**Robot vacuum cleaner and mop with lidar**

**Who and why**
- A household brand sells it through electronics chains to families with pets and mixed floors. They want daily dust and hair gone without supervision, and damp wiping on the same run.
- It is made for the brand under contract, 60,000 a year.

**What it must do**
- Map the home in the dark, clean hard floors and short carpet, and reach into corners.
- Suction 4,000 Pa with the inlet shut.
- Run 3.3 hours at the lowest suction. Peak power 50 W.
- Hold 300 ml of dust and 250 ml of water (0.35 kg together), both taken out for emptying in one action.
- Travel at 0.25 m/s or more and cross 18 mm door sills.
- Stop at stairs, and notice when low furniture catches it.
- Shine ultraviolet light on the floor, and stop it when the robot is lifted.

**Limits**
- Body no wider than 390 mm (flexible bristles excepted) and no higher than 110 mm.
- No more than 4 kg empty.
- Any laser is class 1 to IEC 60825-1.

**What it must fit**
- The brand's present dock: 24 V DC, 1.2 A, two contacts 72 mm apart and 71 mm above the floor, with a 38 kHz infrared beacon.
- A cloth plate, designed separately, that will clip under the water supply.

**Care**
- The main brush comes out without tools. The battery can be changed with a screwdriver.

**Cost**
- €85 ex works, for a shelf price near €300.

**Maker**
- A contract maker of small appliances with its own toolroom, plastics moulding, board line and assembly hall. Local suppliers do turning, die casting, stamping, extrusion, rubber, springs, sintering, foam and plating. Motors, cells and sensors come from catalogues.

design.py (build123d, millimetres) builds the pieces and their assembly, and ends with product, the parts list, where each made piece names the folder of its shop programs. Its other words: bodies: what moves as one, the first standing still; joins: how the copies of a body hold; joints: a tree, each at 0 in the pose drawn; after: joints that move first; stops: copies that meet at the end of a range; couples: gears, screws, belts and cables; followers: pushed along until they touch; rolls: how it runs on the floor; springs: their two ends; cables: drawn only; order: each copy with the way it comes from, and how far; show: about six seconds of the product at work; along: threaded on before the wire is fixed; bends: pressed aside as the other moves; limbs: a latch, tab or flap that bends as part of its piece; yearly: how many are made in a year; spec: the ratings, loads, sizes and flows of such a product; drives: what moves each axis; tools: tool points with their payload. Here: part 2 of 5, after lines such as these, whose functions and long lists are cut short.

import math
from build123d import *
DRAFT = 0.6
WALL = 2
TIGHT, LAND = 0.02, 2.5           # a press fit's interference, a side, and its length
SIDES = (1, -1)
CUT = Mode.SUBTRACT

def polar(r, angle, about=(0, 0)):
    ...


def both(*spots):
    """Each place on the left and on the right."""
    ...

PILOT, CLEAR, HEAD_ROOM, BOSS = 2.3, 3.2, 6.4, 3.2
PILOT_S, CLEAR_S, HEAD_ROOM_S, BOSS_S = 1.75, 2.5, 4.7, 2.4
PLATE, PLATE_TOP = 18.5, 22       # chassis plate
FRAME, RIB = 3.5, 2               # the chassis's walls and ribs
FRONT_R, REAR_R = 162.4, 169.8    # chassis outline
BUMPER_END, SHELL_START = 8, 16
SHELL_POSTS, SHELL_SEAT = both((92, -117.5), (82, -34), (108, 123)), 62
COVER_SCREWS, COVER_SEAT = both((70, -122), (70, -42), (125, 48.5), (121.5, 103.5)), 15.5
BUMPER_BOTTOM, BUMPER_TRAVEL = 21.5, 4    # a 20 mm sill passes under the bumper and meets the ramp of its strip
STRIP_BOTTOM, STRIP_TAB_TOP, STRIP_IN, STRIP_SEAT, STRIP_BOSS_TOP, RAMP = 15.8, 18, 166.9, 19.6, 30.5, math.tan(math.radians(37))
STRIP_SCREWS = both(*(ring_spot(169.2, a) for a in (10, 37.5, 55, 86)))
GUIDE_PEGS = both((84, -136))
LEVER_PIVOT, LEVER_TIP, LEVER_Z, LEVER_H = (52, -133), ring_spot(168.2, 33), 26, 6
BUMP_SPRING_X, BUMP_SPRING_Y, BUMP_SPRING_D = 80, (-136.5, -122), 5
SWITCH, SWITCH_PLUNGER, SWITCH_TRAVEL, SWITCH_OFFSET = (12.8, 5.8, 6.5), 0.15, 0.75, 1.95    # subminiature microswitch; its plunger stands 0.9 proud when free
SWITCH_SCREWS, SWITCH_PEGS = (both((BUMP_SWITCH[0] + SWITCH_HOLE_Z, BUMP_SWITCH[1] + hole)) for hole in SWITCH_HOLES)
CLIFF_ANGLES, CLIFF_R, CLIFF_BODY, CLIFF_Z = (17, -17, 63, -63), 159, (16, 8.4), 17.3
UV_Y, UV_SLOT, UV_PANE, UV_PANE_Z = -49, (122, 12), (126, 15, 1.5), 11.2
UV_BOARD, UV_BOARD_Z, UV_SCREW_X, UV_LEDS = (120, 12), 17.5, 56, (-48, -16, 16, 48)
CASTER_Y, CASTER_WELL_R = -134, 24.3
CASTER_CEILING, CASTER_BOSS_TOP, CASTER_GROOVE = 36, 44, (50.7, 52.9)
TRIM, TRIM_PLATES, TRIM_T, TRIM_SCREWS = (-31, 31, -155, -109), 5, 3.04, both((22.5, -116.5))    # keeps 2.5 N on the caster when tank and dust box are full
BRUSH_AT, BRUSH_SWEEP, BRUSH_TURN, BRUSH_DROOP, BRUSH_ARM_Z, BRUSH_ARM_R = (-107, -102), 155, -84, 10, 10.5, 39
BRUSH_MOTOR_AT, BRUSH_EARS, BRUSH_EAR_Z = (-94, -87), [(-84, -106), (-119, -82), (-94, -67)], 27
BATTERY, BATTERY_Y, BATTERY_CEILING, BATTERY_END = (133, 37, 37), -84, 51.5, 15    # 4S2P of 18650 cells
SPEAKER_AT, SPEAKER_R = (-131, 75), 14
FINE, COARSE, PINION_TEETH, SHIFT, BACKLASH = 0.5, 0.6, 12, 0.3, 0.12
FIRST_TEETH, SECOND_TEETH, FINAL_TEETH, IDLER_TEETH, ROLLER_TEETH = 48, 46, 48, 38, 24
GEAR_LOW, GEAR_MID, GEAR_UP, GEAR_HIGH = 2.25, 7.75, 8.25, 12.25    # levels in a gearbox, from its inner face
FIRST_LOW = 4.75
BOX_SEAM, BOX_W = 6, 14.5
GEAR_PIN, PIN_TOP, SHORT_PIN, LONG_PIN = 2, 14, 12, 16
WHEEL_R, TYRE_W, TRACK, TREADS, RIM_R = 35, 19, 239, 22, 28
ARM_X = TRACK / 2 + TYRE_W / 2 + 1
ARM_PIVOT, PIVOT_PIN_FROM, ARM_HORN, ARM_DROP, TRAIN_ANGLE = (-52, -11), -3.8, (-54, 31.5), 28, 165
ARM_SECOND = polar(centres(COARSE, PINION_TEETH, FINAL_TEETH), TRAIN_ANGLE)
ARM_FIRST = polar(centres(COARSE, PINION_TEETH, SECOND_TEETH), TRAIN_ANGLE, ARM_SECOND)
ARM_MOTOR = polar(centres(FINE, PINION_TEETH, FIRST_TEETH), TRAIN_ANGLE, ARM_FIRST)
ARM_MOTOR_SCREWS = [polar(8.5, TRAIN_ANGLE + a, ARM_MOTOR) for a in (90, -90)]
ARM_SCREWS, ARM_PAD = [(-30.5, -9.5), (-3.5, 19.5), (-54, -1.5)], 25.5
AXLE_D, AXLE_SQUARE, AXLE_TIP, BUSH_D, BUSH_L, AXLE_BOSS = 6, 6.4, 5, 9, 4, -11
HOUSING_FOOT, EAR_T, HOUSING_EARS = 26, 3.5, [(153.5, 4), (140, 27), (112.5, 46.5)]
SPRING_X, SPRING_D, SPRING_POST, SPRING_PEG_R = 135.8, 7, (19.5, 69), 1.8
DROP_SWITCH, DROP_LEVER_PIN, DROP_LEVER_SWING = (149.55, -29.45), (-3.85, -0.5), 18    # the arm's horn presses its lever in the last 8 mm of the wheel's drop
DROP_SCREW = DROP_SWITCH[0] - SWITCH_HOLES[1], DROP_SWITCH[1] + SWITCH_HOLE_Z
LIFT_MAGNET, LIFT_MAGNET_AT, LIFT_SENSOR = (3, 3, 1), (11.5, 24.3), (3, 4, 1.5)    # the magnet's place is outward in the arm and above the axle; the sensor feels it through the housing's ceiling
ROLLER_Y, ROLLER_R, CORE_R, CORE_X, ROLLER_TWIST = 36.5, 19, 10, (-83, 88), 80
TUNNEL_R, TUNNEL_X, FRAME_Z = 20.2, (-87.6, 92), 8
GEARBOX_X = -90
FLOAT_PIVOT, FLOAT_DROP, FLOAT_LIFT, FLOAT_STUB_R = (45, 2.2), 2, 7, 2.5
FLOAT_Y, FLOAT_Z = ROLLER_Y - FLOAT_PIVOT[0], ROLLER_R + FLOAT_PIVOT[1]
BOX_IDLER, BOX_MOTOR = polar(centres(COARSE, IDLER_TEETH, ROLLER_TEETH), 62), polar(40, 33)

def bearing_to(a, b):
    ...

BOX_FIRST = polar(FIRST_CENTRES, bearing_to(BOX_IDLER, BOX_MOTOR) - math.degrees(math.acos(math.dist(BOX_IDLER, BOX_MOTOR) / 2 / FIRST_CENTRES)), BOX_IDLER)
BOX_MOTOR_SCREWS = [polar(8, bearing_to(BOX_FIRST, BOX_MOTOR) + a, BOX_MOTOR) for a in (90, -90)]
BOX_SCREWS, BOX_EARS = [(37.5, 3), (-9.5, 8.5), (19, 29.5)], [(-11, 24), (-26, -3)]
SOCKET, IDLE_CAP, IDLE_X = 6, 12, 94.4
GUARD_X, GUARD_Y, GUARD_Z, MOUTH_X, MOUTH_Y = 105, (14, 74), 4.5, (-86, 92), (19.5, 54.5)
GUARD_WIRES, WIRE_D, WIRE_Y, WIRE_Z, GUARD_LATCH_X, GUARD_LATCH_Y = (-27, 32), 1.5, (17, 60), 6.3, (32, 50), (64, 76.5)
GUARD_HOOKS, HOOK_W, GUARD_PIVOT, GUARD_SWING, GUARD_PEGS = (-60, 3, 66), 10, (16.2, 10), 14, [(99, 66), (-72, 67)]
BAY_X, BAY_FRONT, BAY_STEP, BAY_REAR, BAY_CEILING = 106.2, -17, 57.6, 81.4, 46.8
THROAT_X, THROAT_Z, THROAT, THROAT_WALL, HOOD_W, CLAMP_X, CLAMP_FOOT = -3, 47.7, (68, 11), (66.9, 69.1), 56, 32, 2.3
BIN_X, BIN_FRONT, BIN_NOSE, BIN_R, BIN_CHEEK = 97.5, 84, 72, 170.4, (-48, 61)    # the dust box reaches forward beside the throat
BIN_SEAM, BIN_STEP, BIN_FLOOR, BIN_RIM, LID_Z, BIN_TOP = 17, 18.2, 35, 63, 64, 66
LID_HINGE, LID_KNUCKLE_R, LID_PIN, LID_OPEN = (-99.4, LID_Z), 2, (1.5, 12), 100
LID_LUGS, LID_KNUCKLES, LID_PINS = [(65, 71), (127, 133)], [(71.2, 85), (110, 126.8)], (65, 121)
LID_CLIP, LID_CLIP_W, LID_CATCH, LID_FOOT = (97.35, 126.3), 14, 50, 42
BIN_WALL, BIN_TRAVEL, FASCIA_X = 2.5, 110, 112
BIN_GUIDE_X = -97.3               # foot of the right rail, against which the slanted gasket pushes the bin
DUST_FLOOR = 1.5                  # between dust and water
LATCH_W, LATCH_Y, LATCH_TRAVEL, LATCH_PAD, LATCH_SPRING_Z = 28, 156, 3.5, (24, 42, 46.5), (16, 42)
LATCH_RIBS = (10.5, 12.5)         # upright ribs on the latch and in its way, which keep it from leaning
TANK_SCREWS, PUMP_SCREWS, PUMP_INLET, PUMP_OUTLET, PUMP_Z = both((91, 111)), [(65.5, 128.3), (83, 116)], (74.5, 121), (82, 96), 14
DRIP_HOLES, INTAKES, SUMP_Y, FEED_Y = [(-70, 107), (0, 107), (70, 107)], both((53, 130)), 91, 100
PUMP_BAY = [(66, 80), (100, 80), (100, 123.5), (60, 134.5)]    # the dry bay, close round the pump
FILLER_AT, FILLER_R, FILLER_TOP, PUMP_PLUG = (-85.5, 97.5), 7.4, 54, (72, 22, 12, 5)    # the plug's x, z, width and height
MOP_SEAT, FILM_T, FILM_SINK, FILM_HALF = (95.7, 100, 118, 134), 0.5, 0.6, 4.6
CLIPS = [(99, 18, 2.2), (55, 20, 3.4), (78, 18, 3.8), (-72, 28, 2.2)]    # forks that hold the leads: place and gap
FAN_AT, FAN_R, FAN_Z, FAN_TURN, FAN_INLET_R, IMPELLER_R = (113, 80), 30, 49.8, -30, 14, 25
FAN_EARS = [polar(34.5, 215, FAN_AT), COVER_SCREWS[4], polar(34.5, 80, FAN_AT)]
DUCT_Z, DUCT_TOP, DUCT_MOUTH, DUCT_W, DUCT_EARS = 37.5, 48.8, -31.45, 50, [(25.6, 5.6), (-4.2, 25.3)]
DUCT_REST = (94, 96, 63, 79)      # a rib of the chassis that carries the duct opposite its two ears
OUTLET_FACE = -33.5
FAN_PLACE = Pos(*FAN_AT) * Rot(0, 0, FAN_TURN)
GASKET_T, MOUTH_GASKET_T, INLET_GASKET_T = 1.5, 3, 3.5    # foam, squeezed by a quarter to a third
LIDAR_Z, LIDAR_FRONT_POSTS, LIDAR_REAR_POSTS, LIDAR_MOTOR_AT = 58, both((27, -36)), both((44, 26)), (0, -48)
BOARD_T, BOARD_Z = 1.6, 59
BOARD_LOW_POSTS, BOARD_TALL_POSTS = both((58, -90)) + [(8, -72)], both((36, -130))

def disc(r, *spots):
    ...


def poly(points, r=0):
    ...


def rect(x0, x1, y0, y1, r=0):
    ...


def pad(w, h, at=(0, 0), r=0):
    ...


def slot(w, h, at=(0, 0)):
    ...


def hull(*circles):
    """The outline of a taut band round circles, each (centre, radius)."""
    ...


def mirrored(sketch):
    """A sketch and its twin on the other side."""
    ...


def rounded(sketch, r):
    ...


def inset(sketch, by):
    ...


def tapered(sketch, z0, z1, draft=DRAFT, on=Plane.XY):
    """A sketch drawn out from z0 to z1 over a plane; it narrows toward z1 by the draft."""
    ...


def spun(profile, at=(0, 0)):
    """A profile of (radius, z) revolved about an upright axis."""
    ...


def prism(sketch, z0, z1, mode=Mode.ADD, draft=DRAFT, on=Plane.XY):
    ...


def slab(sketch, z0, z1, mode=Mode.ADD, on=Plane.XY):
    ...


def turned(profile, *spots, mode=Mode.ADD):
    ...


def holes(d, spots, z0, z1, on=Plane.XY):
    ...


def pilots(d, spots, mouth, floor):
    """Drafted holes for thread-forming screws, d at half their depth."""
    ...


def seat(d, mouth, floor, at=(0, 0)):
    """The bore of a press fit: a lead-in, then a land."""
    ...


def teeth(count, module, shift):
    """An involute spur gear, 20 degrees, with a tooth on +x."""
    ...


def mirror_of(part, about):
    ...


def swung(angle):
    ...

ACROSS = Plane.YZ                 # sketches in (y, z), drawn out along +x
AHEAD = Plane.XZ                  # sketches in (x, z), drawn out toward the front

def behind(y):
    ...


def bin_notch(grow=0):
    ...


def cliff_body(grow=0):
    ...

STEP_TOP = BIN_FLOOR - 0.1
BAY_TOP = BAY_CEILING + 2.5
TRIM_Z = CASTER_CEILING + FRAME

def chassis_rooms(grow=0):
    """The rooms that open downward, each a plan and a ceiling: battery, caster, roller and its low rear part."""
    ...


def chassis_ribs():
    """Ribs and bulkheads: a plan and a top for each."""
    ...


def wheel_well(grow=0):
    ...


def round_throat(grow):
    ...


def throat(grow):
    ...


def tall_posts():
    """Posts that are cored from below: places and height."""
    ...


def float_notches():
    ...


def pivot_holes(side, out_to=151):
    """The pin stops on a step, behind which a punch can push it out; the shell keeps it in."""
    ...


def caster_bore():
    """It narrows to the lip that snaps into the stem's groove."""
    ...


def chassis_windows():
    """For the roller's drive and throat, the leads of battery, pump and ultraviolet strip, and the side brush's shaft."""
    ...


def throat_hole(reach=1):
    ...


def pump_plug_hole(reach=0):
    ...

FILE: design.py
def make_chassis():
    with BuildPart() as chassis:
        prism(disc(FRONT_R) - behind(SHELL_START - 0.3) + disc(FRONT_R - 2.6) + (disc(REAR_R) & behind(SHELL_START + 2.4)), PLATE, PLATE_TOP)
        prism(mirrored(rect(68, 80, -180, -130)) & disc(STRIP_IN - 0.03, (0, BUMPER_TRAVEL)), PLATE, PLATE_TOP)    # the bumper's stops
        prism(disc(3.5, *((x, y + BUMPER_TRAVEL) for x, y in STRIP_SCREWS)), PLATE, PLATE_TOP, CUT, -DRAFT)
        prism(Sketch([swung(a) * cliff_body(1.3) for a in CLIFF_ANGLES]), PLATE, PLATE_TOP)
        for plan, ceiling in chassis_rooms(FRAME):
            prism(plan, PLATE, ceiling)
        add([rib for plan, top in chassis_ribs() for rib in tapered(plan, PLATE_TOP - 1, top).solids()])
        # Rails for the bin, the wall of the throat, curbs and pivot lugs of the wheels
        prism(bin_notch(2.4) & disc(REAR_R - 0.7) & behind(BAY_REAR + 0.5), PLATE, STEP_TOP)
        prism(rect(THROAT_X - 43.6, THROAT_X + 43.6, *THROAT_WALL) + Pos(THROAT_X, 0) * mirrored(rect(41.6, 43.6, BAY_STEP + 0.5, THROAT_WALL[1])), STEP_TOP - 1, 62)
        prism(rect(-104.85, -102.35, BAY_STEP + 0.5, 84), STEP_TOP - 1, 62)
        prism(rect(*DUCT_REST), STEP_TOP - 1, DUCT_Z)
        prism(mirrored(wheel_well(2.4) & behind(-38)), PLATE_TOP - 1, HOUSING_FOOT)
        y = ARM_PIVOT[0]
        prism(mirrored(rect(125.1, 129.8, y - 4.5, y + 4.5) + rect(144.9, 149, y - 4.5, y + 4.5)), PLATE_TOP - 1, 28.5)
        prism(Sketch([pad(2, 6, (x + jaw * (1 + gap / 2), y)) for x, y, gap in CLIPS for jaw in SIDES]), BAY_TOP - 1, 70)
        # Posts and bosses
        prism(disc(5.6, *SHELL_POSTS), PLATE_TOP - 1, SHELL_SEAT)
        for spots, top in tall_posts():
            prism(disc(BOSS + 0.5, *spots), PLATE_TOP - 1, top)
        short = [(COVER_SCREWS, PLATE_TOP - 1, 27.5), (both(*HOUSING_EARS), PLATE_TOP - 1, HOUSING_FOOT), (BRUSH_EARS, PLATE_TOP - 1, BRUSH_EAR_Z),
                 (TRIM_SCREWS, PLATE_TOP - 1, TRIM_Z), (BOARD_LOW_POSTS, BATTERY_CEILING + 1, BOARD_Z), (LIDAR_REAR_POSTS, BAY_TOP - 1, LIDAR_Z),
                 (FAN_EARS[:1], STEP_TOP - 1, FAN_Z), (FAN_EARS[1:2], 27, FAN_Z)]
        for spots, foot, top in short:
            prism(disc(BOSS, *spots), foot, top)
        uv_screws = both((UV_SCREW_X, UV_Y))
        prism(disc(BOSS_S, *uv_screws), PLATE_TOP - 1, 24.5)
        prism(disc(BOSS_S, *uv_screws), PLATE + 1, UV_BOARD_Z)
        prism(disc(5, (0, CASTER_Y)), CASTER_CEILING + 1, CASTER_BOSS_TOP)
        lip = CASTER_GROOVE[1]
        turned([(0, CASTER_BOSS_TOP), (3.95, CASTER_BOSS_TOP), (3.85, lip), (2.55, lip), (2.1, lip - 0.6), (0, lip - 0.6)], (0, CASTER_Y))
        prism(pad(10, 1.75, (0, CASTER_Y)) + pad(1.75, 10, (0, CASTER_Y)), lip, CASTER_BOSS_TOP, CUT)
        prism(disc(2, *GUIDE_PEGS), PLATE + 1, STRIP_BOTTOM)
        prism(disc(14.6, BRUSH_AT) - disc(13.4, BRUSH_AT), PLATE + 1, 13)
        prism(disc(SPEAKER_R + 1.5, SPEAKER_AT), PLATE_TOP - 1, PLATE_TOP + 3)
        holes(2 * SPEAKER_R + 0.1, [SPEAKER_AT], PLATE_TOP, PLATE_TOP + 3)
        # Seats of the bump levers, their springs and their switches
        lever_seat = LEVER_Z - LEVER_H / 2 - 0.1
        slab(disc(4.2, *both(LEVER_PIVOT)), PLATE_TOP, lever_seat)
        prism(disc(2.8, *both(LEVER_PIVOT)), lever_seat, LEVER_Z + LEVER_H / 2 + 0.2)
        x, y = BUMP_SPRING_X, BUMP_SPRING_Y[1]
        prism(mirrored(rect(x - 4.3, x + 4.3, y - 5, y + 2) - rect(x - 2.7, x + 2.7, y - 6, y - 0.05)), PLATE_TOP - 1, LEVER_Z + 4)
        slab(mirrored(rect(x - 0.8, x + 0.8, y - 5, y)), PLATE_TOP, LEVER_Z - BUMP_SPRING_D / 2 - 0.1)
        slab(disc(2.2, *SWITCH_SCREWS, *SWITCH_PEGS), PLATE_TOP, LEVER_Z - SWITCH[1] / 2)
        slab(disc(0.95, *SWITCH_PEGS), PLATE_TOP, LEVER_Z)
        # Rooms and openings
        for plan, ceiling in chassis_rooms():
            prism(plan, PLATE, ceiling, CUT)
        w, d, _ = BATTERY
        fins = [rect(x - 0.9, x + 0.9, BATTERY_Y + end * (d / 2 + 0.7), BATTERY_Y + end * (d / 2 + 2)) for x in (-50, 0, 50) for end in SIDES]
        prism(Sketch(fins), BATTERY_CEILING + 0.5, PLATE + 8)
        prism(rect(w / 2 + 0.05, w / 2 + 2, BATTERY_Y - d / 2 - 2, BATTERY_Y + d / 2 + 2), BATTERY_CEILING + 0.5, BATTERY_CEILING - 14)
        prism(bin_notch() & rect(BIN_GUIDE_X, 200, 0, 200), 10, STEP_TOP + 1, CUT, -DRAFT)
        prism(rect(-FASCIA_X - 2, FASCIA_X + 2, 100, 190) - disc(REAR_R - 0.6), PLATE, PLATE_TOP, CUT, -DRAFT)    # the bin goes 0.8 past its place to click
        prism(mirrored(wheel_well()), PLATE, 30, CUT, -DRAFT)
        add(chassis_windows(), mode=CUT)
        prism(Sketch([swung(a) * cliff_body(-0.06) for a in CLIFF_ANGLES]), PLATE, PLATE_TOP, CUT)
        add([caster_bore(), float_notches(), throat_hole(), pump_plug_hole(), *(pivot_holes(side) for side in SIDES)], mode=CUT)
        # Screw holes
        prism(disc(3.6, *SHELL_POSTS), PLATE, SHELL_SEAT - WALL, CUT)
        holes(CLEAR, SHELL_POSTS, PLATE, SHELL_SEAT)
        for spots, top in tall_posts():
            prism(disc(1.9, *spots), PLATE, top - 10, CUT)
            holes(PILOT, spots, top - 8.5, top)
        holes(PILOT, COVER_SCREWS, PLATE, 26.2)
        holes(PILOT, both(*HOUSING_EARS) + BRUSH_EARS, PLATE, BRUSH_EAR_Z)
        holes(PILOT, BOARD_LOW_POSTS, BATTERY_CEILING + 1, BOARD_Z)
        holes(PILOT, LIDAR_REAR_POSTS, BAY_CEILING + 1.5, LIDAR_Z)
        pilots(PILOT, TRIM_SCREWS, TRIM_Z, PLATE_TOP + 1)
        pilots(PILOT, FAN_EARS[:1], FAN_Z, STEP_TOP)
        pilots(PILOT, FAN_EARS[1:2], FAN_Z, 28)
        holes(PILOT, both(LEVER_PIVOT), PLATE + 1.5, LEVER_Z + 4)
        holes(1.6, SWITCH_SCREWS, PLATE, LEVER_Z)
        holes(PILOT_S, uv_screws, UV_BOARD_Z, 23.3)
    return chassis.part


# ---------------------------------------------------------------- gears and gearboxes
def motor_shaft(grow=0):
    """A 2 mm shaft with its flat."""
    return disc(1 + grow) - rect(0.6 + grow, 2, -2, 2)


def make_motor_pinion():
    with BuildPart() as pinion:
        slab(teeth(PINION_TEETH, FINE, SHIFT), 3.5, GEAR_MID + 0.25)
        slab(motor_shaft(-TIGHT), 0, GEAR_HIGH, CUT)
    return pinion.part


def make_first_gear():
    with BuildPart() as gear:
        slab(teeth(FIRST_TEETH, FINE, -SHIFT), FIRST_LOW, GEAR_MID)
        slab(disc(9.6) - disc(3), FIRST_LOW, FIRST_LOW + 1.2, CUT)
        slab(teeth(PINION_TEETH, COARSE, SHIFT), GEAR_MID, GEAR_HIGH)
        holes(GEAR_PIN + 0.12, [(0, 0)], 0, BOX_W)
    return gear.part


def make_second_gear():
    with BuildPart() as gear:
        slab(teeth(SECOND_TEETH, COARSE, -SHIFT), GEAR_UP, GEAR_HIGH)
        slab(disc(11) - disc(3), GEAR_HIGH - 2, GEAR_HIGH, CUT)
        slab(teeth(PINION_TEETH, COARSE, SHIFT), GEAR_LOW, GEAR_UP)
        holes(GEAR_PIN + 0.12, [(0, 0)], 0, BOX_W)
    return gear.part


def make_final_gear():
    with BuildPart() as gear:
        slab(teeth(FINAL_TEETH, COARSE, -SHIFT), GEAR_LOW, GEAR_MID)
        for face, web in ((GEAR_LOW, GEAR_LOW + 1.6), (GEAR_MID, GEAR_MID - 1.6)):
            slab(disc(11.4) - disc(5), face, web, CUT)
        holes(AXLE_TIP - 2 * TIGHT, [(0, 0)], 0, BOX_W)
    return gear.part


def make_idler_gear():
    with BuildPart() as gear:
        slab(teeth(IDLER_TEETH, COARSE, -SHIFT), GEAR_UP, GEAR_HIGH)
        slab(disc(8.7) - disc(3), GEAR_HIGH - 2, GEAR_HIGH, CUT)
        holes(GEAR_PIN + 0.12, [(0, 0)], 0, BOX_W)
    return gear.part


def make_roller_gear():
    with BuildPart() as gear:
        slab(teeth(ROLLER_TEETH, COARSE, SHIFT), GEAR_UP, GEAR_HIGH)
        slab(disc(4.94), 0, GEAR_UP)
        prism(pad(SOCKET + 0.3, SOCKET + 0.3, r=0.8), 0, GEAR_HIGH - 2.2, CUT)
    return gear.part


def gearbox_case(circles, extra, screws, motor, motor_screws, motor_hole):
    """The inner half of a gearbox: a tray with the motor's seat and three screw bosses."""
    prism(hull(*circles) + extra if extra else hull(*circles), BOX_SEAM, 0)
    prism(hull(*((at, r - WALL) for at, r in circles)) - disc(BOSS_S + 0.3, *screws), BOX_SEAM, WALL, CUT)
    pilots(PILOT_S, screws, BOX_SEAM, 0)
    holes(motor_hole, [motor], 0, WALL)
    holes(CLEAR, motor_screws, 0, WALL)


def gearbox_cover(circles, extra, screws, pins, motor):
    """The outer half: a tray with sunk screw seats, the holes of the gear pins and a pip that keeps the pinion on."""
    prism(hull(*circles) + extra if extra else hull(*circles), BOX_SEAM, BOX_W)
    prism(hull(*((at, r - WALL) for at, r in circles)) - disc(3.6, *screws), BOX_SEAM, BOX_W - WALL, CUT)
    prism(disc(HEAD_ROOM_S / 2 + 0.05, *screws), BOX_W, BOX_SEAM + 1.6, CUT)
    holes(CLEAR_S, screws, BOX_SEAM, BOX_W)
    slab(disc(2.4, *pins), BOX_W, PIN_TOP + 1.3)
    prism(disc(1.3, motor), BOX_W - WALL, GEAR_MID + 0.7)
    holes(GEAR_PIN + 0.06, pins, BOX_SEAM, PIN_TOP + 0.2)


# ---------------------------------------------------------------- drive wheels
ARM_CIRCLES = [((0, 0), 17.5), (ARM_SCREWS[1], 5), (ARM_MOTOR, 14), (ARM_SCREWS[2], 5), (ARM_PIVOT, 5.2)]


def arm_pad():
    """The flat that stops the arm in its housing."""
    return rect(-4, 4.5, ARM_PAD - 2.2, ARM_PAD, 0.8) + rect(2.3, 4.5, 16, ARM_PAD - 1)


def arm_horn():
    return hull((ARM_HORN, 3.5), ((ARM_MOTOR[0] - 3, ARM_MOTOR[1] + 6), 7.5)) - disc(13, ARM_MOTOR)


def make_left_arm_case():
    with BuildPart() as case:
        gearbox_case(ARM_CIRCLES, arm_pad(), ARM_SCREWS, ARM_MOTOR, ARM_MOTOR_SCREWS, 6.6)
        slab(arm_horn(), 0, WALL)
        prism(disc(SPRING_PEG_R, ARM_HORN), WALL, BOX_W - 0.2)
        prism(disc(2.2, ARM_HORN), 0, -4)
        prism(disc(4.4, ARM_PIVOT), 1, BOX_SEAM)
        slab(disc(2.6, ARM_FIRST), WALL, FIRST_LOW - 0.25)
        prism(disc(BUSH_D / 2 + 2.1), 0, AXLE_BOSS)
        seat(BUSH_D, AXLE_BOSS, AXLE_BOSS + BUSH_L)
        seat(BUSH_D, WALL, WALL - BUSH_L)
        prism(disc(AXLE_D / 2 + 0.8), AXLE_BOSS, WALL, CUT)
        prism(disc(2.11, ARM_PIVOT), BOX_SEAM, 0, CUT)
        prism(disc(2.3, ARM_SECOND), 0, PIN_TOP - LONG_PIN - 1.2)
        holes(5.6, [ARM_SECOND], WALL - 0.4, WALL)
        holes(GEAR_PIN - TIGHT, [ARM_FIRST], PIN_TOP - SHORT_PIN, BOX_SEAM)
        seat(GEAR_PIN + TIGHT, WALL - 0.4, PIN_TOP - LONG_PIN, ARM_SECOND)
    return case.part


def make_left_arm_cover():
    with BuildPart() as cover:
        gearbox_cover(ARM_CIRCLES, arm_pad(), ARM_SCREWS, [ARM_FIRST, ARM_SECOND], ARM_MOTOR)
        # Behind the axle it slopes in toward the tyre
        slope = poly([(-1, BOX_W), (19, BOX_W - 4.5), (19, BOX_W + 1), (-1, BOX_W + 1)])
        add(tapered(Pos(0, -WALL) * slope, -30, 30, 0, AHEAD) & tapered(hull(*((at, r - 1) for at, r in ARM_CIRCLES)), BOX_SEAM, BOX_W - 1, 0))
        slab(slope, -30, 30, CUT, AHEAD)
        slab(arm_horn() - disc(SPRING_PEG_R - 0.05, ARM_HORN), BOX_W - WALL, BOX_W)
        prism(disc(4.4, ARM_PIVOT), BOX_W - 1, BOX_SEAM)
        prism(disc(2.135, ARM_PIVOT), BOX_SEAM, BOX_W, CUT)
        # A groove in the pad for the lift magnet, open outward as the mould draws
        (w, d, _), (z, low) = LIFT_MAGNET, LIFT_MAGNET_AT
        prism(rect(-w / 2 - 0.05, w / 2 + 0.05, low - 0.05, ARM_PAD + 1), BOX_W, z - d / 2, CUT)
    return cover.part


def make_right_arm_case():
    return mirror_of(make_left_arm_case(), Plane.XY)


def make_right_arm_cover():
    return mirror_of(make_left_arm_cover(), Plane.XY)


TYRE_MID = TRACK / 2 - ARM_X
HUB_IN, HUB_OUT = TYRE_MID - TYRE_W / 2, TYRE_MID + TYRE_W / 2
AXLE_HEAD = HUB_IN + 1.8


def hub_rim():
    """The outside of the rim, with the ridge that keys the tyre."""
    return [(RIM_R - 0.15, HUB_IN), (RIM_R, TYRE_MID - 1.2), (RIM_R + 0.9, TYRE_MID - 1), (RIM_R + 1, TYRE_MID), (RIM_R + 0.9, TYRE_MID + 1), (RIM_R, TYRE_MID + 1.2), (RIM_R - 0.15, HUB_OUT)]


def make_wheel_hub():
    with BuildPart() as hub:
        turned([(0, AXLE_HEAD), (5.3, AXLE_HEAD), (5.4, HUB_IN), *hub_rim(), (RIM_R - 1.9, HUB_OUT), (RIM_R - 2.1, HUB_IN + WALL), (9.4, HUB_IN + WALL),
                (9.1, -3), (7.85, -3), (7.6, AXLE_HEAD + WALL), (5.9, AXLE_HEAD + WALL), (5.8, AXLE_BOSS - 0.25), (0, AXLE_BOSS - 0.25)])
        prism(Sketch([swung(60 * k) * rect(8.6, RIM_R - 1.2, -0.7, 0.7) for k in range(6)]), HUB_IN + 1, TYRE_MID - 1)
        prism(pad(AXLE_SQUARE + 0.1, AXLE_SQUARE + 0.1), AXLE_HEAD, AXLE_HEAD + 3, CUT)
        seat(AXLE_D - 0.04, AXLE_HEAD + 3, AXLE_BOSS - 0.25)
    return hub.part


def make_tyre():
    carcass = WHEEL_R - 2
    with BuildPart() as tyre:
        turned([*hub_rim(), (carcass - 0.1, HUB_OUT), (carcass, TYRE_MID + 0.8), (WHEEL_R - 0.3, TYRE_MID + 0.7), (WHEEL_R - 0.3, TYRE_MID - 0.7),
                (carcass, TYRE_MID - 0.8), (carcass - 0.1, HUB_IN)])
        block = rect(-3, 3, -WHEEL_R - 1, -carcass + 1) & disc(WHEEL_R)
        for row, edge in enumerate((HUB_IN + 0.3, HUB_OUT - 0.3)):
            one = tapered(block, TYRE_MID, edge)
            add([swung(360 * (k + row / 2) / TREADS) * one for k in range(TREADS)])
    return tyre.part


def make_wheel_axle():
    with BuildPart() as axle:
        turned([(0, AXLE_HEAD - 1.6), (4.6, AXLE_HEAD - 1.6), (5, AXLE_HEAD - 1.2), (5, AXLE_HEAD), (AXLE_D / 2 - 0.02, AXLE_HEAD), (AXLE_D / 2 - 0.02, GEAR_LOW),
                (AXLE_TIP / 2, GEAR_LOW), (AXLE_TIP / 2, GEAR_MID - 0.2), (AXLE_TIP / 2 - 0.4, GEAR_MID + 0.2), (0, GEAR_MID + 0.2)])
        slab(pad(AXLE_SQUARE, AXLE_SQUARE), AXLE_HEAD, AXLE_HEAD + 2.8)
    return axle.part


def turned_about(point, pivot, angle):
    return polar(math.dist(point, pivot), bearing_to(pivot, point) + angle, pivot)


HORN_DROPPED = turned_about(ARM_HORN, ARM_PIVOT, -ARM_DROP)
HOOD_FRONT, PAD_Z = HORN_DROPPED[0] + 2.2, WHEEL_R + ARM_PAD
DROP_SHELF = PAD_Z + 1.8


def wheel_hood(grow=0):
    """The room over the tyre, and that over the arm."""
    side = poly([(-60, 20), (60, 20), (60, 30 + grow), (17 + grow * 0.4, 70.8 + grow), (-60, 70.8 + grow)])
    over_tyre = tapered(rect(107.8 - grow, 130.4 + grow, HOOD_FRONT + 1.6 - grow, 40 + grow), HOUSING_FOOT, 75) & tapered(side, 100, 140, 0, ACROSS)
    return over_tyre + tapered(rect(125, 147 + grow, -2.6 if grow else -6, 20 + grow), HOUSING_FOOT, PAD_Z + grow * 0.9)


def housing_notches():
    """Ways for the chassis, the motor and tyre, the arm and its horn."""
    return [tapered(rect(100, 108.6, -50, 50), 20, BAY_TOP), tapered(rect(100, 140, -50, HOOD_FRONT + 6.3), 20, 58),
            tapered(rect(128, 140, -50, -1.6), 20, 63), tapered(rect(129.2, 140, -50, HOOD_FRONT + 4), 20, 74)]


DROP_FRONT, DROP_LEDGE = DROP_SWITCH[1] + 0.15, DROP_SWITCH[0] - SWITCH_OFFSET + SWITCH[0] / 2 + 0.05


def drop_shelf():
    return poly([(145.6, DROP_FRONT), (DROP_LEDGE + 1.45, DROP_FRONT), (DROP_LEDGE + 1.45, -19), (148.6, -4), (148.6, -1), (145.6, -1)])


def before_post():
    """The room ahead of the wall that carries the shelf."""
    return tapered(poly([(DROP_FRONT, HOUSING_FOOT), (-2.8, HOUSING_FOOT), (-3.3, PAD_Z), (DROP_FRONT, PAD_Z)]), 145.6, 149.1, 0, ACROSS)


def make_left_wheel_housing():
    with BuildPart() as housing:
        add(wheel_hood(WALL))
        add(tapered(rect(140, 147 + WALL, -5, 0), HOUSING_FOOT, PAD_Z) - tapered(rect(130, 147, -10, 5), HOUSING_FOOT, PAD_Z) - before_post())
        prism(hull((HOUSING_EARS[0], 4), ((148, HOUSING_EARS[0][1]), 4.5)) + hull((HOUSING_EARS[1], 4), ((135, 22), 4.5))
              + hull((HOUSING_EARS[2], 4), ((114, 40), 4.5)), HOUSING_FOOT, HOUSING_FOOT + EAR_T)
        prism(disc(SPRING_PEG_R, (SPRING_X, SPRING_POST[0])), PAD_Z + 1, 72.8)
        prism(pad(9, 2.6, (SPRING_X, SPRING_POST[0] + 0.6)), PAD_Z + 1, SPRING_POST[1] - SPRING_WIRE)
        add(wheel_hood(), mode=CUT)
        for notch in housing_notches():
            add(notch, mode=CUT)
        # The drop switch's shelf, with a web and a screw boss below it and a ledge that squares the switch
        slab(drop_shelf(), PAD_Z, DROP_SHELF)
        web = poly([(DROP_SCREW[1], PAD_Z), (DROP_SCREW[1], PAD_Z - 3), (-2.5, PAD_Z - 12), (-2.5, PAD_Z)])
        add(tapered(web, 140, 160, 0, ACROSS) & tapered(rect(146.7, 148.5, DROP_FRONT, 0), PAD_Z, HOUSING_FOOT))
        prism(disc(2.4, DROP_SCREW), PAD_Z, DROP_SHELF - 6)
        prism(rect(DROP_LEDGE, DROP_LEDGE + 1.45, DROP_FRONT, DROP_FRONT + SWITCH[2]), DROP_SHELF, DROP_SHELF + 2.5)
        holes(1.6, [DROP_SCREW], DROP_SHELF - 4.6, DROP_SHELF)
        holes(CLEAR, HOUSING_EARS, HOUSING_FOOT, HOUSING_FOOT + EAR_T)
    return housing.part


def make_right_wheel_housing():
    return mirror_of(make_left_wheel_housing(), Plane.YZ)


SPRING_FROM, SPRING_TO = (ARM_HORN[0], WHEEL_R + ARM_HORN[1]), SPRING_POST
SPRING_SLOPE = bearing_to(SPRING_FROM, SPRING_TO)
SPRING_LENGTH = round(math.dist(SPRING_FROM, SPRING_TO) - 2 * SPRING_PEG_R, 1)
SPRING_WIRE, BUMP_WIRE, LATCH_WIRE, LATCH_SPRING_D = 0.7, 0.45, 0.5, 5.5


def coil(outer, wire, length):
    with BuildPart() as spring:
        slab(disc(outer / 2) - disc(outer / 2 - wire), 0, length)
    return spring.part


def make_suspension_spring():
    # Its hooks go round the peg on the arm's horn and the post on the housing, and are left off
    return coil(SPRING_D, SPRING_WIRE, SPRING_LENGTH)


def make_bump_spring():
    return coil(BUMP_SPRING_D, BUMP_WIRE, BUMP_SPRING_Y[1] - BUMP_SPRING_Y[0])


def make_latch_spring():
    return coil(LATCH_SPRING_D, LATCH_WIRE, LATCH_SPRING_Z[1] - LATCH_SPRING_Z[0])


# ---------------------------------------------------------------- roller module
BOX_CIRCLES = [((0, 0), 10.5), (BOX_SCREWS[1], 5.2), (BOX_IDLER, 14.5), (BOX_SCREWS[2], 5.2), (BOX_MOTOR, 14), (FLOAT_PIVOT, 4.6)]
GEARBOX = Plane((GEARBOX_X, ROLLER_Y, ROLLER_R), (0, -1, 0), (-1, 0, 0))
BOX_EARS_YZ = [(ROLLER_Y - x, ROLLER_R + y) for x, y in BOX_EARS]

THROAT_FACE, THROAT_FLANGE, HOOD_Y = 50.7, THROAT_WALL[1] - 0.15, 32.5
CLAMP_SCREWS, CLAMP_GAP, CLAMP_T = [(THROAT_X + side * CLAMP_X, THROAT_Z) for side in SIDES], 1, 2.5


def gearbox_ears():
    return hull((BOX_EARS[0], 4), ((-3, 16), 6)) + hull((BOX_EARS[1], 4), ((-6, 1), 8)) - hull(*((at, r - 1) for at, r in BOX_CIRCLES))


def make_roller_gearbox():
    with BuildPart() as case:
        gearbox_case(BOX_CIRCLES, None, BOX_SCREWS, BOX_MOTOR, BOX_MOTOR_SCREWS, 10.1)
        slab(gearbox_ears(), 0, WALL)
        prism(disc(9.4), 1, BOX_SEAM)
        prism(disc(8.3), BOX_SEAM, GEAR_UP - 0.25)
        slab(disc(2.6, BOX_FIRST), WALL, FIRST_LOW - 0.25)
        prism(disc(2.3, BOX_IDLER), WALL, GEAR_UP - 0.25)
        seat(13, GEAR_UP - 0.25, WALL)
        holes(10.6, [(0, 0)], 0, WALL)
        holes(GEAR_PIN - TIGHT, [BOX_FIRST, BOX_IDLER], PIN_TOP - SHORT_PIN, GEAR_UP)
        holes(CLEAR, BOX_EARS, 0, WALL)
    return case.part


def make_roller_gearbox_cover():
    with BuildPart() as cover:
        gearbox_cover(BOX_CIRCLES, None, BOX_SCREWS, [BOX_FIRST, BOX_IDLER], BOX_MOTOR)
        holes(4, [(0, 0)], BOX_SEAM, BOX_W - WALL + 0.5)
        slab(disc(3.6, FLOAT_PIVOT), BOX_W, BAY_X + GEARBOX_X - 0.3)
        slab(disc(FLOAT_STUB_R, FLOAT_PIVOT), BOX_W, BAY_X + GEARBOX_X + 1.9)
    return cover.part


def tunnel(grow=0):
    """The room of the roller and of the throat above it."""
    r = TUNNEL_R + grow
    barrel = disc(r, (ROLLER_Y, ROLLER_R)) - rect(0, 80, -20, ROLLER_R) + poly([(ROLLER_Y - r, ROLLER_R), (ROLLER_Y - r - 0.12, FRAME_Z), (ROLLER_Y + r + 0.12, FRAME_Z), (ROLLER_Y + r, ROLLER_R)])
    ends = tapered(rect(TUNNEL_X[0] - grow * 1.2, TUNNEL_X[1] + grow, 0, 80), FRAME_Z, 60)
    roof = THROAT_Z + THROAT[1] / 2 + grow
    back = THROAT_FACE - WALL + grow
    hood = poly([(HOOD_Y - grow, ROLLER_R + 2), (HOOD_Y - grow + 0.3, ROLLER_R + r + 1), (44 - grow * 0.4, roof), (back - (0 if grow else 0.3), roof), (back, ROLLER_R + 2)])
    sides = tapered(pad(HOOD_W + 2 * grow + 1, 100, (THROAT_X, ROLLER_Y)), FRAME_Z, 60)
    return (tapered(barrel, -100, 100, 0, ACROSS) & ends) + (tapered(hood, -100, 100, 0, ACROSS) & sides)


def hood_opening():
    return pad(HOOD_W - 0.2, THROAT[1] - 0.2, (THROAT_X, THROAT_Z), 2)


def idle_pocket(grow=0):
    half = IDLE_CAP / 2 + 0.3 + grow
    return tapered(rect(IDLE_X - 0.3 - grow, IDLE_X + 6.4 + grow, ROLLER_Y - half, ROLLER_Y + half), FRAME_Z, ROLLER_R + IDLE_CAP / 2 + grow)


def shaft_ways():
    """Slots in the end walls, open downward, for the roller's drive stub and its pin."""
    def way(r):
        return disc(r, (ROLLER_Y, ROLLER_R)) - rect(0, 80, 0, ROLLER_R) + poly([(ROLLER_Y - r, ROLLER_R), (ROLLER_Y - r - 0.2, 5), (ROLLER_Y + r + 0.2, 5), (ROLLER_Y + r, ROLLER_R)])
    return [tapered(way(5.6), GEARBOX_X - 1, TUNNEL_X[0] + 1, 0, ACROSS), tapered(way(3), TUNNEL_X[1] - 1, IDLE_X + 0.5, 0, ACROSS)]


def before_arm():
    """The room ahead of the leg that carries the left pivot."""
    return tapered(poly([(-20, FRAME_Z), (GUARD_Y[0] + 0.2, FRAME_Z), (GUARD_Y[0], FLOAT_Z), (-20, FLOAT_Z)]), 95, 112, 0, ACROSS)


def hook_windows(reach=4):
    """Windows in the front wall for the guard's hooks."""
    y, z = GUARD_PIVOT
    return tapered(Sketch([rect(x - HOOK_W / 2 - 0.3, x + HOOK_W / 2 + 0.3, z, z + 2.3) for x in GUARD_HOOKS]), -y - 0.4, -y + reach, 0, AHEAD)


def swing_room():
    """The bevel under the front wall, into which the guard's edge rises as it swings open."""
    y = GUARD_PIVOT[0] - 0.1
    return tapered(poly([(y, FRAME_Z), (y - 6, FRAME_Z), (y - 6, FRAME_Z + 6 * math.tan(math.radians(GUARD_SWING + 1)))]), GEARBOX_X - 2, GUARD_X + 2, 0, ACROSS)


def make_brush_housing():
    arm_x, flange_top = (101, 104), FRAME_Z + WALL
    with BuildPart() as housing:
        slab(rect(GEARBOX_X, GUARD_X, GUARD_Y[0] + 0.2, GUARD_Y[1] - 0.5), FRAME_Z, flange_top)
        add(tunnel(WALL))
        add(idle_pocket(WALL))
        # Pads for the gearbox, the face and screw bosses for the bellows, and the arm with the left pivot
        (y0, z0), (y1, z1) = BOX_EARS_YZ
        prism(pad(9, 6.4, (GEARBOX_X + 4.85, y0)), 34, z0 + 3.2)
        prism(pad(9, 8, (GEARBOX_X + 4.55, y1 - 0.8)), FRAME_Z + 1, z1 + 3.2)
        add(tapered(pad(THROAT[0] + 8.2, 2 * WALL + 0.4, (THROAT_X, THROAT_FACE)), 34, THROAT_Z + THROAT[1] / 2 + 3.8) - tapered(behind(THROAT_FACE), 30, 60, 0))
        prism(Sketch([pad(2 * BOSS_S + 0.2, 7, (x, THROAT_FACE - 4.5)) for x, _ in CLAMP_SCREWS]), 36, THROAT_Z + BOSS_S)
        beam = tapered(hull(((FLOAT_Y, FLOAT_Z), FLOAT_Z - PLATE), ((ROLLER_Y - 7, PLATE + 5), 5)), 99, 106, 0, ACROSS)
        add(beam & tapered(rect(*arm_x, -20, 40), FLOAT_Z, 32))
        add(beam & tapered(rect(*arm_x, -20, 40), FLOAT_Z, FRAME_Z) & before_arm())
        add(tapered(rect(arm_x[0] - 0.15, arm_x[1] + 0.15, 10, ROLLER_Y - 0.8), FRAME_Z, FLOAT_Z) - before_arm())
        slab(disc(FLOAT_STUB_R + 0.2, (FLOAT_Y, FLOAT_Z)), arm_x[0] + 1, BAY_X - 0.3, on=ACROSS)
        slab(disc(FLOAT_STUB_R, (FLOAT_Y, FLOAT_Z)), arm_x[0] + 1, BAY_X + 1.9, on=ACROSS)
        for room in (tunnel(), idle_pocket(), *shaft_ways(), hook_windows(), swing_room()):
            add(room, mode=CUT)
        prism(hood_opening(), -THROAT_FACE, -THROAT_FACE + 3, CUT, on=AHEAD)
        holes(PILOT_S, CLAMP_SCREWS, -THROAT_FACE, -THROAT_FACE + 6.8, AHEAD)
        prism(pad(5.6, 4, (GEARBOX_X + 4.55, y1 - 0.6)), FRAME_Z, z1 - 2.8, CUT)
        holes(PILOT, BOX_EARS_YZ, GEARBOX_X - 1, GEARBOX_X + 8.3, ACROSS)
        tongue = rect(LATCH_LEG + 0.3, TOWER_X - 0.4, 0, BARB_Y[1] + 0.2)    # the guard's barb hooks over it
        slab(mirrored(rect(GUARD_LATCH_X[0] - 0.4, GUARD_LATCH_X[1] + 0.4, GUARD_LATCH_Y[0] - 0.4, 80) - tongue), FRAME_Z, flange_top, CUT)
        holes(3.3, GUARD_PEGS, FRAME_Z, flange_top)
    return housing.part


LATCH_TOP, LATCH_T, LATCH_LEG, CATCH_Z = 20, 1.5, 37.8, FRAME_Z + WALL + 0.05    # a latch is a U-shaped spring whose outer leg is pinched inward
SPRING_Y, BARB_Y, LIP_Y, TOWER_X, TOWER_TOP = (66, 74.5), (66, 69), (69, 74.5), 41.5, 14
BARB = [(LATCH_LEG - 0.5, GUARD_Z + 0.3), (LATCH_LEG, GUARD_Z + 0.3), (LATCH_LEG + 0.06, CATCH_Z), (LATCH_LEG + 1, CATCH_Z), (LATCH_LEG + 1, CATCH_Z + 0.5), (LATCH_LEG - 0.5, CATCH_Z + 4)]
LIP = [(LATCH_LEG - 0.5, GUARD_Z + 0.3), (LATCH_LEG + 1.5, GUARD_Z + 0.3), (LATCH_LEG + 1.5, GUARD_Z + 1.3), (LATCH_LEG - 0.5, GUARD_Z + 1.6)]


def at_latches(section, span):
    """A section in (x, z), drawn out over a span of y at both latches."""
    return tapered(mirrored(section), -span[1], -span[0], 0, AHEAD)


def latch_arch(less=0):
    """The outside of a latch's spring, solid; less by its thickness, the room inside it."""
    r = (LATCH_LEG - GUARD_LATCH_X[0]) / 2
    x, z, foot = GUARD_LATCH_X[0] + r, LATCH_TOP - r, GUARD_Z + (0 if less else 0.3)
    half = r - less
    return disc(half - 0.12, (x, z)) + poly([(x - half, foot), (x + half, foot), (x + half - 0.12, z), (x - half + 0.12, z)])


def finger_pockets():
    (_, x1), (y0, y1) = GUARD_LATCH_X, GUARD_LATCH_Y
    return tapered(mirrored(rect(TOWER_X - 0.5, x1 - 1.4, y0 + 1.4, y1 - 1.4)), GUARD_Z, TOWER_TOP - 1.4)


def make_guard_wire():
    with BuildPart() as wire:
        slab(disc(WIRE_D / 2), 0, WIRE_Y[1] - WIRE_Y[0])
    return wire.part


def guard_wires():
    return tapered(disc(WIRE_D / 2, *((x, WIRE_Z) for x in GUARD_WIRES)), -WIRE_Y[0], -WIRE_Y[1], 0, AHEAD)


def make_roller_guard(wire_holes=True):
    (x0, x1), (y0, y1) = GUARD_LATCH_X, GUARD_LATCH_Y
    floor = GUARD_Z + WALL
    outline = rect(-GUARD_X, GUARD_X, *GUARD_Y, 0.8) + rect(-87, 87, 60, 78.3, 0.8)
    mouth = rect(*MOUTH_X, *MOUTH_Y)
    with BuildPart() as guard:
        prism(outline, FRAME_Z, GUARD_Z)
        slab(poly([(GUARD_Y[0] - 1, GUARD_Z - 1), (GUARD_Y[0] + 5, GUARD_Z - 1), (GUARD_Y[0] - 1, GUARD_Z + 2.6)]), -110, 110, CUT, ACROSS)
        slab(inset(outline, 1.5) - inset(mouth, -2) - rect(-110, 110, 0, MOUTH_Y[0]), floor, FRAME_Z, CUT)
        slab(Sketch([rect(x - 2, x + 2, MOUTH_Y[1] + 1, WIRE_Y[1] + 1.5) for x in GUARD_WIRES]), floor, FRAME_Z)
        for face in (GUARD_Z, FRAME_Z):
            prism(mouth, WIRE_Z, face, CUT, -DRAFT)
        if wire_holes:
            add(guard_wires(), mode=CUT)
        # Three hooks that reach into the housing's front wall
        y, z = GUARD_PIVOT
        hook = poly([(y + 0.6, FRAME_Z), (y + 2.3, FRAME_Z), (y + 2.2, z + 0.6), (y + 1.2, z + 1.8), (y - 1.3, z + 1.8), (y - 1.3, z + 0.1), (y + 0.6, z + 0.1)])
        add(tapered(hook, -100, 100, 0, ACROSS) & tapered(Sketch([pad(HOOK_W, 10, (x, y)) for x in GUARD_HOOKS]), FRAME_Z, z + 3))
        slab(pad(3, 8, (IDLE_X + 3, ROLLER_Y)), floor, floor + 3)
        prism(pad(2, 8, (IDLE_X + 3, ROLLER_Y)), floor, ROLLER_R - IDLE_CAP / 2 - 0.1)    # keeps the idle cap in
        turned([(0, floor), (1.5, floor), (1.45, FRAME_Z + WALL), (0.55, FRAME_Z + 4), (0, FRAME_Z + 4)], *GUARD_PEGS)
        # Two latches, each with a finger pocket, a barb and a lip to lift by; the inner leg stops the outer before it is overstrained
        slab(mirrored(rect(x0 - 0.4, x1, y0, y1)), floor - 0.5, FRAME_Z)
        prism(mirrored(rect(TOWER_X, x1, y0, y1)), FRAME_Z, TOWER_TOP)
        add(finger_pockets(), mode=CUT)
        slab(mirrored(rect(x0 + LATCH_T, TOWER_X, y0 + 1.4, y1 - 1.4)), GUARD_Z, FRAME_Z, CUT)
        sides = rect(-x1, x1, *SPRING_Y)
        latches = at_latches(latch_arch() - latch_arch(LATCH_T), SPRING_Y) + at_latches(poly(BARB), BARB_Y) + at_latches(poly(LIP), LIP_Y)
        add(latches & (tapered(sides, FRAME_Z, LATCH_TOP) + tapered(sides, FRAME_Z, GUARD_Z, 0)))
        slab(Sketch([rect(x + way * 0.6, x + way * 1.1, *GUARD_Y) for x, way in zip(MOUTH_X, (-1, 1))]), GUARD_Z, GUARD_Z + 0.3, CUT)    # seams of the end pads
        slab(Sketch([pad(6, 6, (x, 65)) for x in (-77, -19, 19, 81)]), GUARD_Z, GUARD_Z + 0.4, CUT)
    return guard.part


def make_scraper():
    y = MOUTH_Y[1]
    with BuildPart() as scraper:
        slab(poly([(y, GUARD_Z + 3.4), (y, 3), (y - 2.2, 0.8), (y - 2.9, 1.4), (y - 1.5, 3.6), (y - 1.5, GUARD_Z + 3.4)]), MOUTH_X[0] + 0.5, MOUTH_X[1] - 0.5, on=ACROSS)
        slab(Sketch([pad(WIRE_D + 0.2, 6, (x, y)) for x in GUARD_WIRES]), WIRE_Z - WIRE_D / 2 - 0.05, FRAME_Z, CUT)
    return scraper.part


CORE_BORE = CORE_R - 1.8
CORE_HALF = (CORE_X[1] - CORE_X[0]) / 2


def make_roller_core():
    """Along z, from its middle."""
    with BuildPart() as core:
        slab(disc(CORE_R), -CORE_HALF, CORE_HALF)
        for end in SIDES:
            prism(disc(CORE_BORE), end * CORE_HALF, end * 1, CUT, 0.55)
            prism(Sketch([slot(2.4, 5, (0, z)) for z in (-64, -12, 12, 64)]), end * CORE_R, end * (CORE_R - 0.7), CUT, 3, ACROSS)
    return core.part


def roller_end():
    """A flange with a spigot that goes into the core, below z = 0."""
    turned([(0, 0.4), (CORE_BORE - 1.9, 0.4), (CORE_BORE - 1.8, -6), (CORE_BORE - 0.4, -6), (CORE_BORE - 0.1, -5.5), (CORE_BORE - 0.02, 0), (13, 0), (13, 1.2), (11, 2.5), (0, 2.5)])


STUB_NECK, STUB_MID, STUB_LAND = CORE_X[0] - GEARBOX_X - 0.5, CORE_X[0] - GEARBOX_X + 4, 1.8


def make_roller_drive_end():
    with BuildPart() as end:
        roller_end()
        # A crowned square on a neck: it fills the gear's socket, yet lets the roller tilt out
        turned([(0, 2), (4.6, 2), (4.55, STUB_NECK - 0.9), (3.4, STUB_NECK), (2.3, STUB_NECK), (2.3, STUB_MID), (0, STUB_MID)])
        head = pad(SOCKET, SOCKET, r=0.7)
        slab(head, STUB_MID - STUB_LAND / 2, STUB_MID + STUB_LAND / 2)
        for way in SIDES:
            prism(head, STUB_MID + way * STUB_LAND / 2, STUB_MID + way * 2, draft=24)
        prism(disc(2.2), 0, STUB_NECK - 2.2, CUT)
    return end.part


def make_roller_idle_end():
    seat = IDLE_X + 0.3 - CORE_X[1]
    with BuildPart() as end:
        roller_end()
        prism(disc(3.2), 1, -4)
        turned([(0, 2), (2.6, 2), (2.55, seat - 0.6), (2.1, seat), (0, seat)])
        holes(3 - 2 * TIGHT, [(0, 0)], seat - 9, seat)
    return end.part


def make_idle_cap():
    with BuildPart() as cap:
        prism(pad(IDLE_CAP, IDLE_CAP, r=2.5), 0, 6)
        holes(7 - 2 * TIGHT, [(0, 0)], 0, 3.3)
        holes(5.4, [(0, 0)], 0, 4.4)
    return cap.part


def make_bristle_strip():
    """One chevron row of nylon tufts on its backing, along z; the gaps pass the guard's wires."""
    half = CORE_HALF - 0.5
    with BuildPart() as strip:
        with BuildSketch() as backing:
            Circle(CORE_R + 1.2)
            Circle(CORE_R, mode=CUT)
            add(poly([(0, 0), polar(20, -ROLLER_TWIST / 2 - 14), polar(20, -ROLLER_TWIST / 2 + 14)]), mode=Mode.INTERSECT)
        strip.pending_faces.clear()
        add(Solid.extrude_linear_with_rotation(backing.face(), (0, 0, 0), (0, 0, half), ROLLER_TWIST))
        gap = (GUARD_WIRES[1] - GUARD_WIRES[0]) / 2
        stations = [gap + way * (3.3 + 5.9 * k) for way, count in ((1, 9), (-1, 5)) for k in range(count)]
        tuft = spun([(0, CORE_R + 0.6), (1.3, CORE_R + 0.6), (2.1, ROLLER_R - 0.15), (0, ROLLER_R - 0.15)])
        add([swung(ROLLER_TWIST * (z / half - 0.5)) * Pos(0, 0, z) * Rot(0, 90, 0) * tuft for z in stations])
        mirror(about=Plane.XY)
    return strip.part


def make_roller_blade():
    """A rubber blade that lies between two rows of tufts, along z; it is notched for the guard's wires."""
    half, gap = CORE_HALF - 0.5, (GUARD_WIRES[1] - GUARD_WIRES[0]) / 2
    section = swung(-ROLLER_TWIST / 2) * rect(0, ROLLER_R - 1.5, -0.55, 0.55) - disc(CORE_R)
    with BuildPart() as blade:
        add(Solid.extrude_linear_with_rotation(section.face(), (0, 0, 0), (0, 0, half), ROLLER_TWIST))
        slab(disc(ROLLER_R) - disc(CORE_R + 1.2), gap - 2, gap + 2, CUT)
        mirror(about=Plane.XY)
    return blade.part


PLEAT_ROOT, PLEAT_CREST, PLEAT_FLANK, BELLOWS_SLEEVE = 3.6, 6.5, 1.75, 5.45
BELLOWS_SKIN, BELLOWS_LIP, BELLOWS_END = 1.1, 1.2, THROAT_FLANGE + 0.85


def pleats(less=0):
    """Along z: four pleats, and a sleeve in the chassis's wall."""
    start = THROAT_FACE + BELLOWS_LIP
    folds = [(PLEAT_CREST if k % 2 else PLEAT_ROOT, start + k * PLEAT_FLANK) for k in range(8)]
    stations = [*folds, (BELLOWS_SLEEVE, start + 8 * PLEAT_FLANK), (BELLOWS_SLEEVE, BELLOWS_END)]
    return loft([Pos(0, 0, y) * round_throat(grow - less).face() for grow, y in stations], ruled=True, mode=Mode.PRIVATE)


def clamped_opening(boss=0):
    return pad(HOOD_W, THROAT[1], r=2) + (disc(boss, *both((CLAMP_X, 0))) if boss else [])


def make_throat_bellows():
    with BuildPart() as bellows:
        add(pleats())
        slab(round_throat(PLEAT_CREST + 0.3), THROAT_FLANGE, BELLOWS_END)    # the flange on which the bin seals
        add(pleats(BELLOWS_SKIN), mode=CUT)
        slab(round_throat(PLEAT_ROOT) - clamped_opening(CLAMP_FOOT + 0.05), THROAT_FACE, THROAT_FACE + BELLOWS_LIP)    # the lip that is clamped to the housing
    return bellows.part


def make_throat_clamp():
    """It lies inside the bellows; its two feet limit the squeeze of the lip."""
    face = THROAT_FACE + CLAMP_GAP
    with BuildPart() as clamp:
        prism(round_throat(PLEAT_ROOT - BELLOWS_SKIN - 0.2) - clamped_opening(), face, face + CLAMP_T)
        prism(disc(CLAMP_FOOT, *both((CLAMP_X, 0))), face, THROAT_FACE)
        holes(CLEAR_S, both((CLAMP_X, 0)), THROAT_FACE, face + CLAMP_T)
    return clamp.part


def make_inlet_gasket():
    with BuildPart() as gasket:
        slab(round_throat(PLEAT_CREST + 0.3) - round_throat(2.5), 0, INLET_GASKET_T)
    return gasket.part


# ---------------------------------------------------------------- bin and tank
FILTER_SPAN, FILTER_FRONT, FILTER_BACK = (-38.4, 33.2), -31.7, -6.3    # the filter's seat, along the slanted face and from it


def by_outlet(x0, x1, wider=0):
    """A rectangle square to the bin's slanted face, as wide as the filter's seat or wider; x from that face toward the fan."""
    return FAN_PLACE * rect(OUTLET_FACE + x0, OUTLET_FACE + x1, FILTER_SPAN[0] - wider, FILTER_SPAN[1] + wider)


def tank_plan(inner=0):
    return rounded(rect(-BIN_X + inner, BIN_X - inner, BIN_FRONT + inner, 190) & disc(BIN_R - inner), 3.5 - inner)


def dust_outline(inner=0):
    left, right = -BIN_X + inner, BIN_X - inner
    plan = rect(left, right, BIN_NOSE + inner, 190) + rect(left, BIN_CHEEK[0] - inner, BIN_CHEEK[1] + inner, 100) + by_outlet(FILTER_FRONT, 0, WALL - inner)
    return (plan & disc(BIN_R - inner) & rect(left, right, 0, 190)) - by_outlet(-inner, 80, 50)


def dust_plan():
    return rounded(dust_outline(), 2.5)


def latch_way(grow=0):
    return rect(-LATCH_W / 2 - 0.3 - grow, LATCH_W / 2 + 0.3 + grow, LATCH_Y - 0.1 - grow, 180)


def filler_niche(grow=0):
    x, y = FILLER_AT
    return rect(-110, x + 9.5 + grow, y - 9.5 - grow, y + 9.5 + grow)


def dust_room(less=0):
    wall = WALL + less
    return rounded(dust_outline(wall) - latch_way(wall) - filler_niche(wall) - by_outlet(FILTER_FRONT - wall, 80, wall), 0.6 if less else 1.2)


def by_clip(section, half, top, foot):
    """A section in (outward, z) at the lid's clip, between drafted sides."""
    return Pos(*LID_CLIP) * (tapered(section, -10, 10, 0, AHEAD) & tapered(rect(-2, 4.7, -half, half), top, foot))


def along_hinge(section, spans):
    """A section about the lid's hinge, drawn out over spans of y."""
    return [tapered(Pos(*LID_HINGE) * section, -y0, -y1, 0, AHEAD) for y0, y1 in spans]


def tank_rooms(deeper=0):
    """The water, and the dry bay of the pump."""
    inner = rect(-BIN_X + BIN_WALL, BIN_X - BIN_WALL, BIN_FRONT + BIN_WALL, 190) & disc(BIN_R - BIN_WALL)
    walls = latch_way(WALL) + (inset(poly(PUMP_BAY), -WALL) - poly(PUMP_BAY))
    rooms = inner - walls - mirrored(rect(TANK_SCREWS[0][0] - BOSS_S, 100, TANK_SCREWS[0][1] - BOSS_S, TANK_SCREWS[0][1] + BOSS_S))
    return Sketch([inset(rounded(room, 0.9), deeper) if deeper else rounded(room, 0.9) for room in rooms.faces() if room.area > 500])


def bin_inlet():
    return tapered(throat(0), -BIN_NOSE + 1, -BIN_NOSE - WALL - 0.6, 0, AHEAD)


def bin_outlet(reach=1):
    """It passes the slanted face sideways, as its slide draws."""
    _, y = polar(OUTLET_FACE, FAN_TURN, FAN_AT)
    window = pad(40, DUCT_TOP - DUCT_Z - 3.2, (y, (DUCT_Z + DUCT_TOP) / 2), 1.5)
    return tapered(window, 50, 160, 0, ACROSS) & tapered(by_outlet(-WALL - 0.6, reach, 120), BIN_FLOOR, BIN_RIM, 0)


def make_bin_body():
    floor_top = BIN_FLOOR + WALL
    with BuildPart() as body:
        prism(tank_plan(), BIN_FLOOR, BIN_SEAM)
        slab(tank_plan() + dust_plan() + rect(-BIN_X - 2.8, BIN_X + 2.8, BIN_FRONT + 1, 134, 1), BIN_FLOOR, floor_top)
        prism(dust_plan(), floor_top, BIN_RIM)
        prism(tank_rooms(), BIN_SEAM, BIN_FLOOR, CUT)
        slab(tank_plan(1.3), BIN_SEAM, BIN_STEP, CUT)    # takes the base's welding lip
        # The dust room, the filter's seat and the clean room behind it
        prism(dust_room(), BIN_RIM, BIN_FLOOR + DUST_FLOOR, CUT)
        prism(by_outlet(FILTER_FRONT, FILTER_BACK) + by_outlet(FILTER_FRONT - 3, FILTER_BACK, -1.8), BIN_RIM, floor_top, CUT)
        prism(by_outlet(FILTER_BACK - 1, -WALL, -2.4) & dust_outline(WALL), BIN_RIM, floor_top + 2, CUT)
        # The filler, in a niche beside the lid; the lugs of the lid's hinge and the ledge of its clip
        prism(filler_niche(), BIN_RIM, FILLER_TOP, CUT)
        prism(pad(18.2, 18.6, FILLER_AT, 2) - disc(7.6, FILLER_AT), BIN_FLOOR, FILLER_TOP - WALL, CUT)
        prism(disc(7.9, FILLER_AT), BIN_FLOOR, FILLER_TOP - 5, CUT)
        prism(disc(6.05, FILLER_AT), FILLER_TOP - 5, FILLER_TOP, CUT)
        add(along_hinge(hull(((0, 0), LID_KNUCKLE_R), ((2.6, -7), 0.6)) - rect(2.1, 5, -1, 5) + rect(1, 3, -4, -1), LID_LUGS))
        add(along_hinge(disc(LID_PIN[0] / 2), LID_LUGS), mode=CUT)
        add(by_clip(poly([(-0.5, LID_CATCH), (1, LID_CATCH), (1, LID_CATCH + 0.8), (-0.5, LID_CATCH + 5)]), 5.4, LID_CATCH, BIN_RIM))
        for end in (BIN_SEAM - 1, BIN_RIM + 1):
            prism(latch_way(), BIN_FLOOR, end, CUT, -DRAFT)
        slab(mirrored(rect(*LATCH_RIBS, LATCH_Y - 1, LATCH_Y - 0.05)), BIN_FLOOR, BIN_RIM)
        add([bin_inlet(), bin_outlet()], mode=CUT)
        x, z, w, h = PUMP_PLUG
        prism(rect(x - w / 2 - 0.1, x + w / 2 + 0.1, BIN_FRONT - 1, BIN_FRONT + 4), BIN_SEAM, z + h / 2, CUT)
        pilots(PILOT_S, TANK_SCREWS, BIN_STEP, BIN_STEP + 8)
    return body.part


def water_channels():
    """Grooves in the tank's underside: from the intakes to the pump, and from the pump to the drip holes."""
    (x_in, y_in), (x_out, y_out), (x_take, y_take), (x_drip, y_drip) = PUMP_INLET, PUMP_OUTLET, INTAKES[0], DRIP_HOLES[-1]
    runs = [(-x_take, y_in, x_in, y_in), *((x, y_in, x, y_take) for x, _ in INTAKES),
            (-x_out, SUMP_Y, x_out, SUMP_Y), (x_out, SUMP_Y, x_out, FEED_Y), (0, FEED_Y, x_out, FEED_Y), (0, FEED_Y, 0, y_drip), (-x_drip, y_drip, x_drip, y_drip)]
    return Sketch() + [rect(x0 - 1.6, x1 + 1.6, y0 - 1.6, y1 + 1.6, 1.2) for x0, y0, x1, y1 in runs]


def drip_plan():
    (x_out, _), (x_drip, y_drip), half = PUMP_OUTLET, DRIP_HOLES[-1], FILM_HALF
    return rounded(rect(-x_out - half, x_out + half, SUMP_Y - half, FEED_Y + half) + rect(-x_drip - half, x_drip + half, FEED_Y, y_drip + half), 2.5)
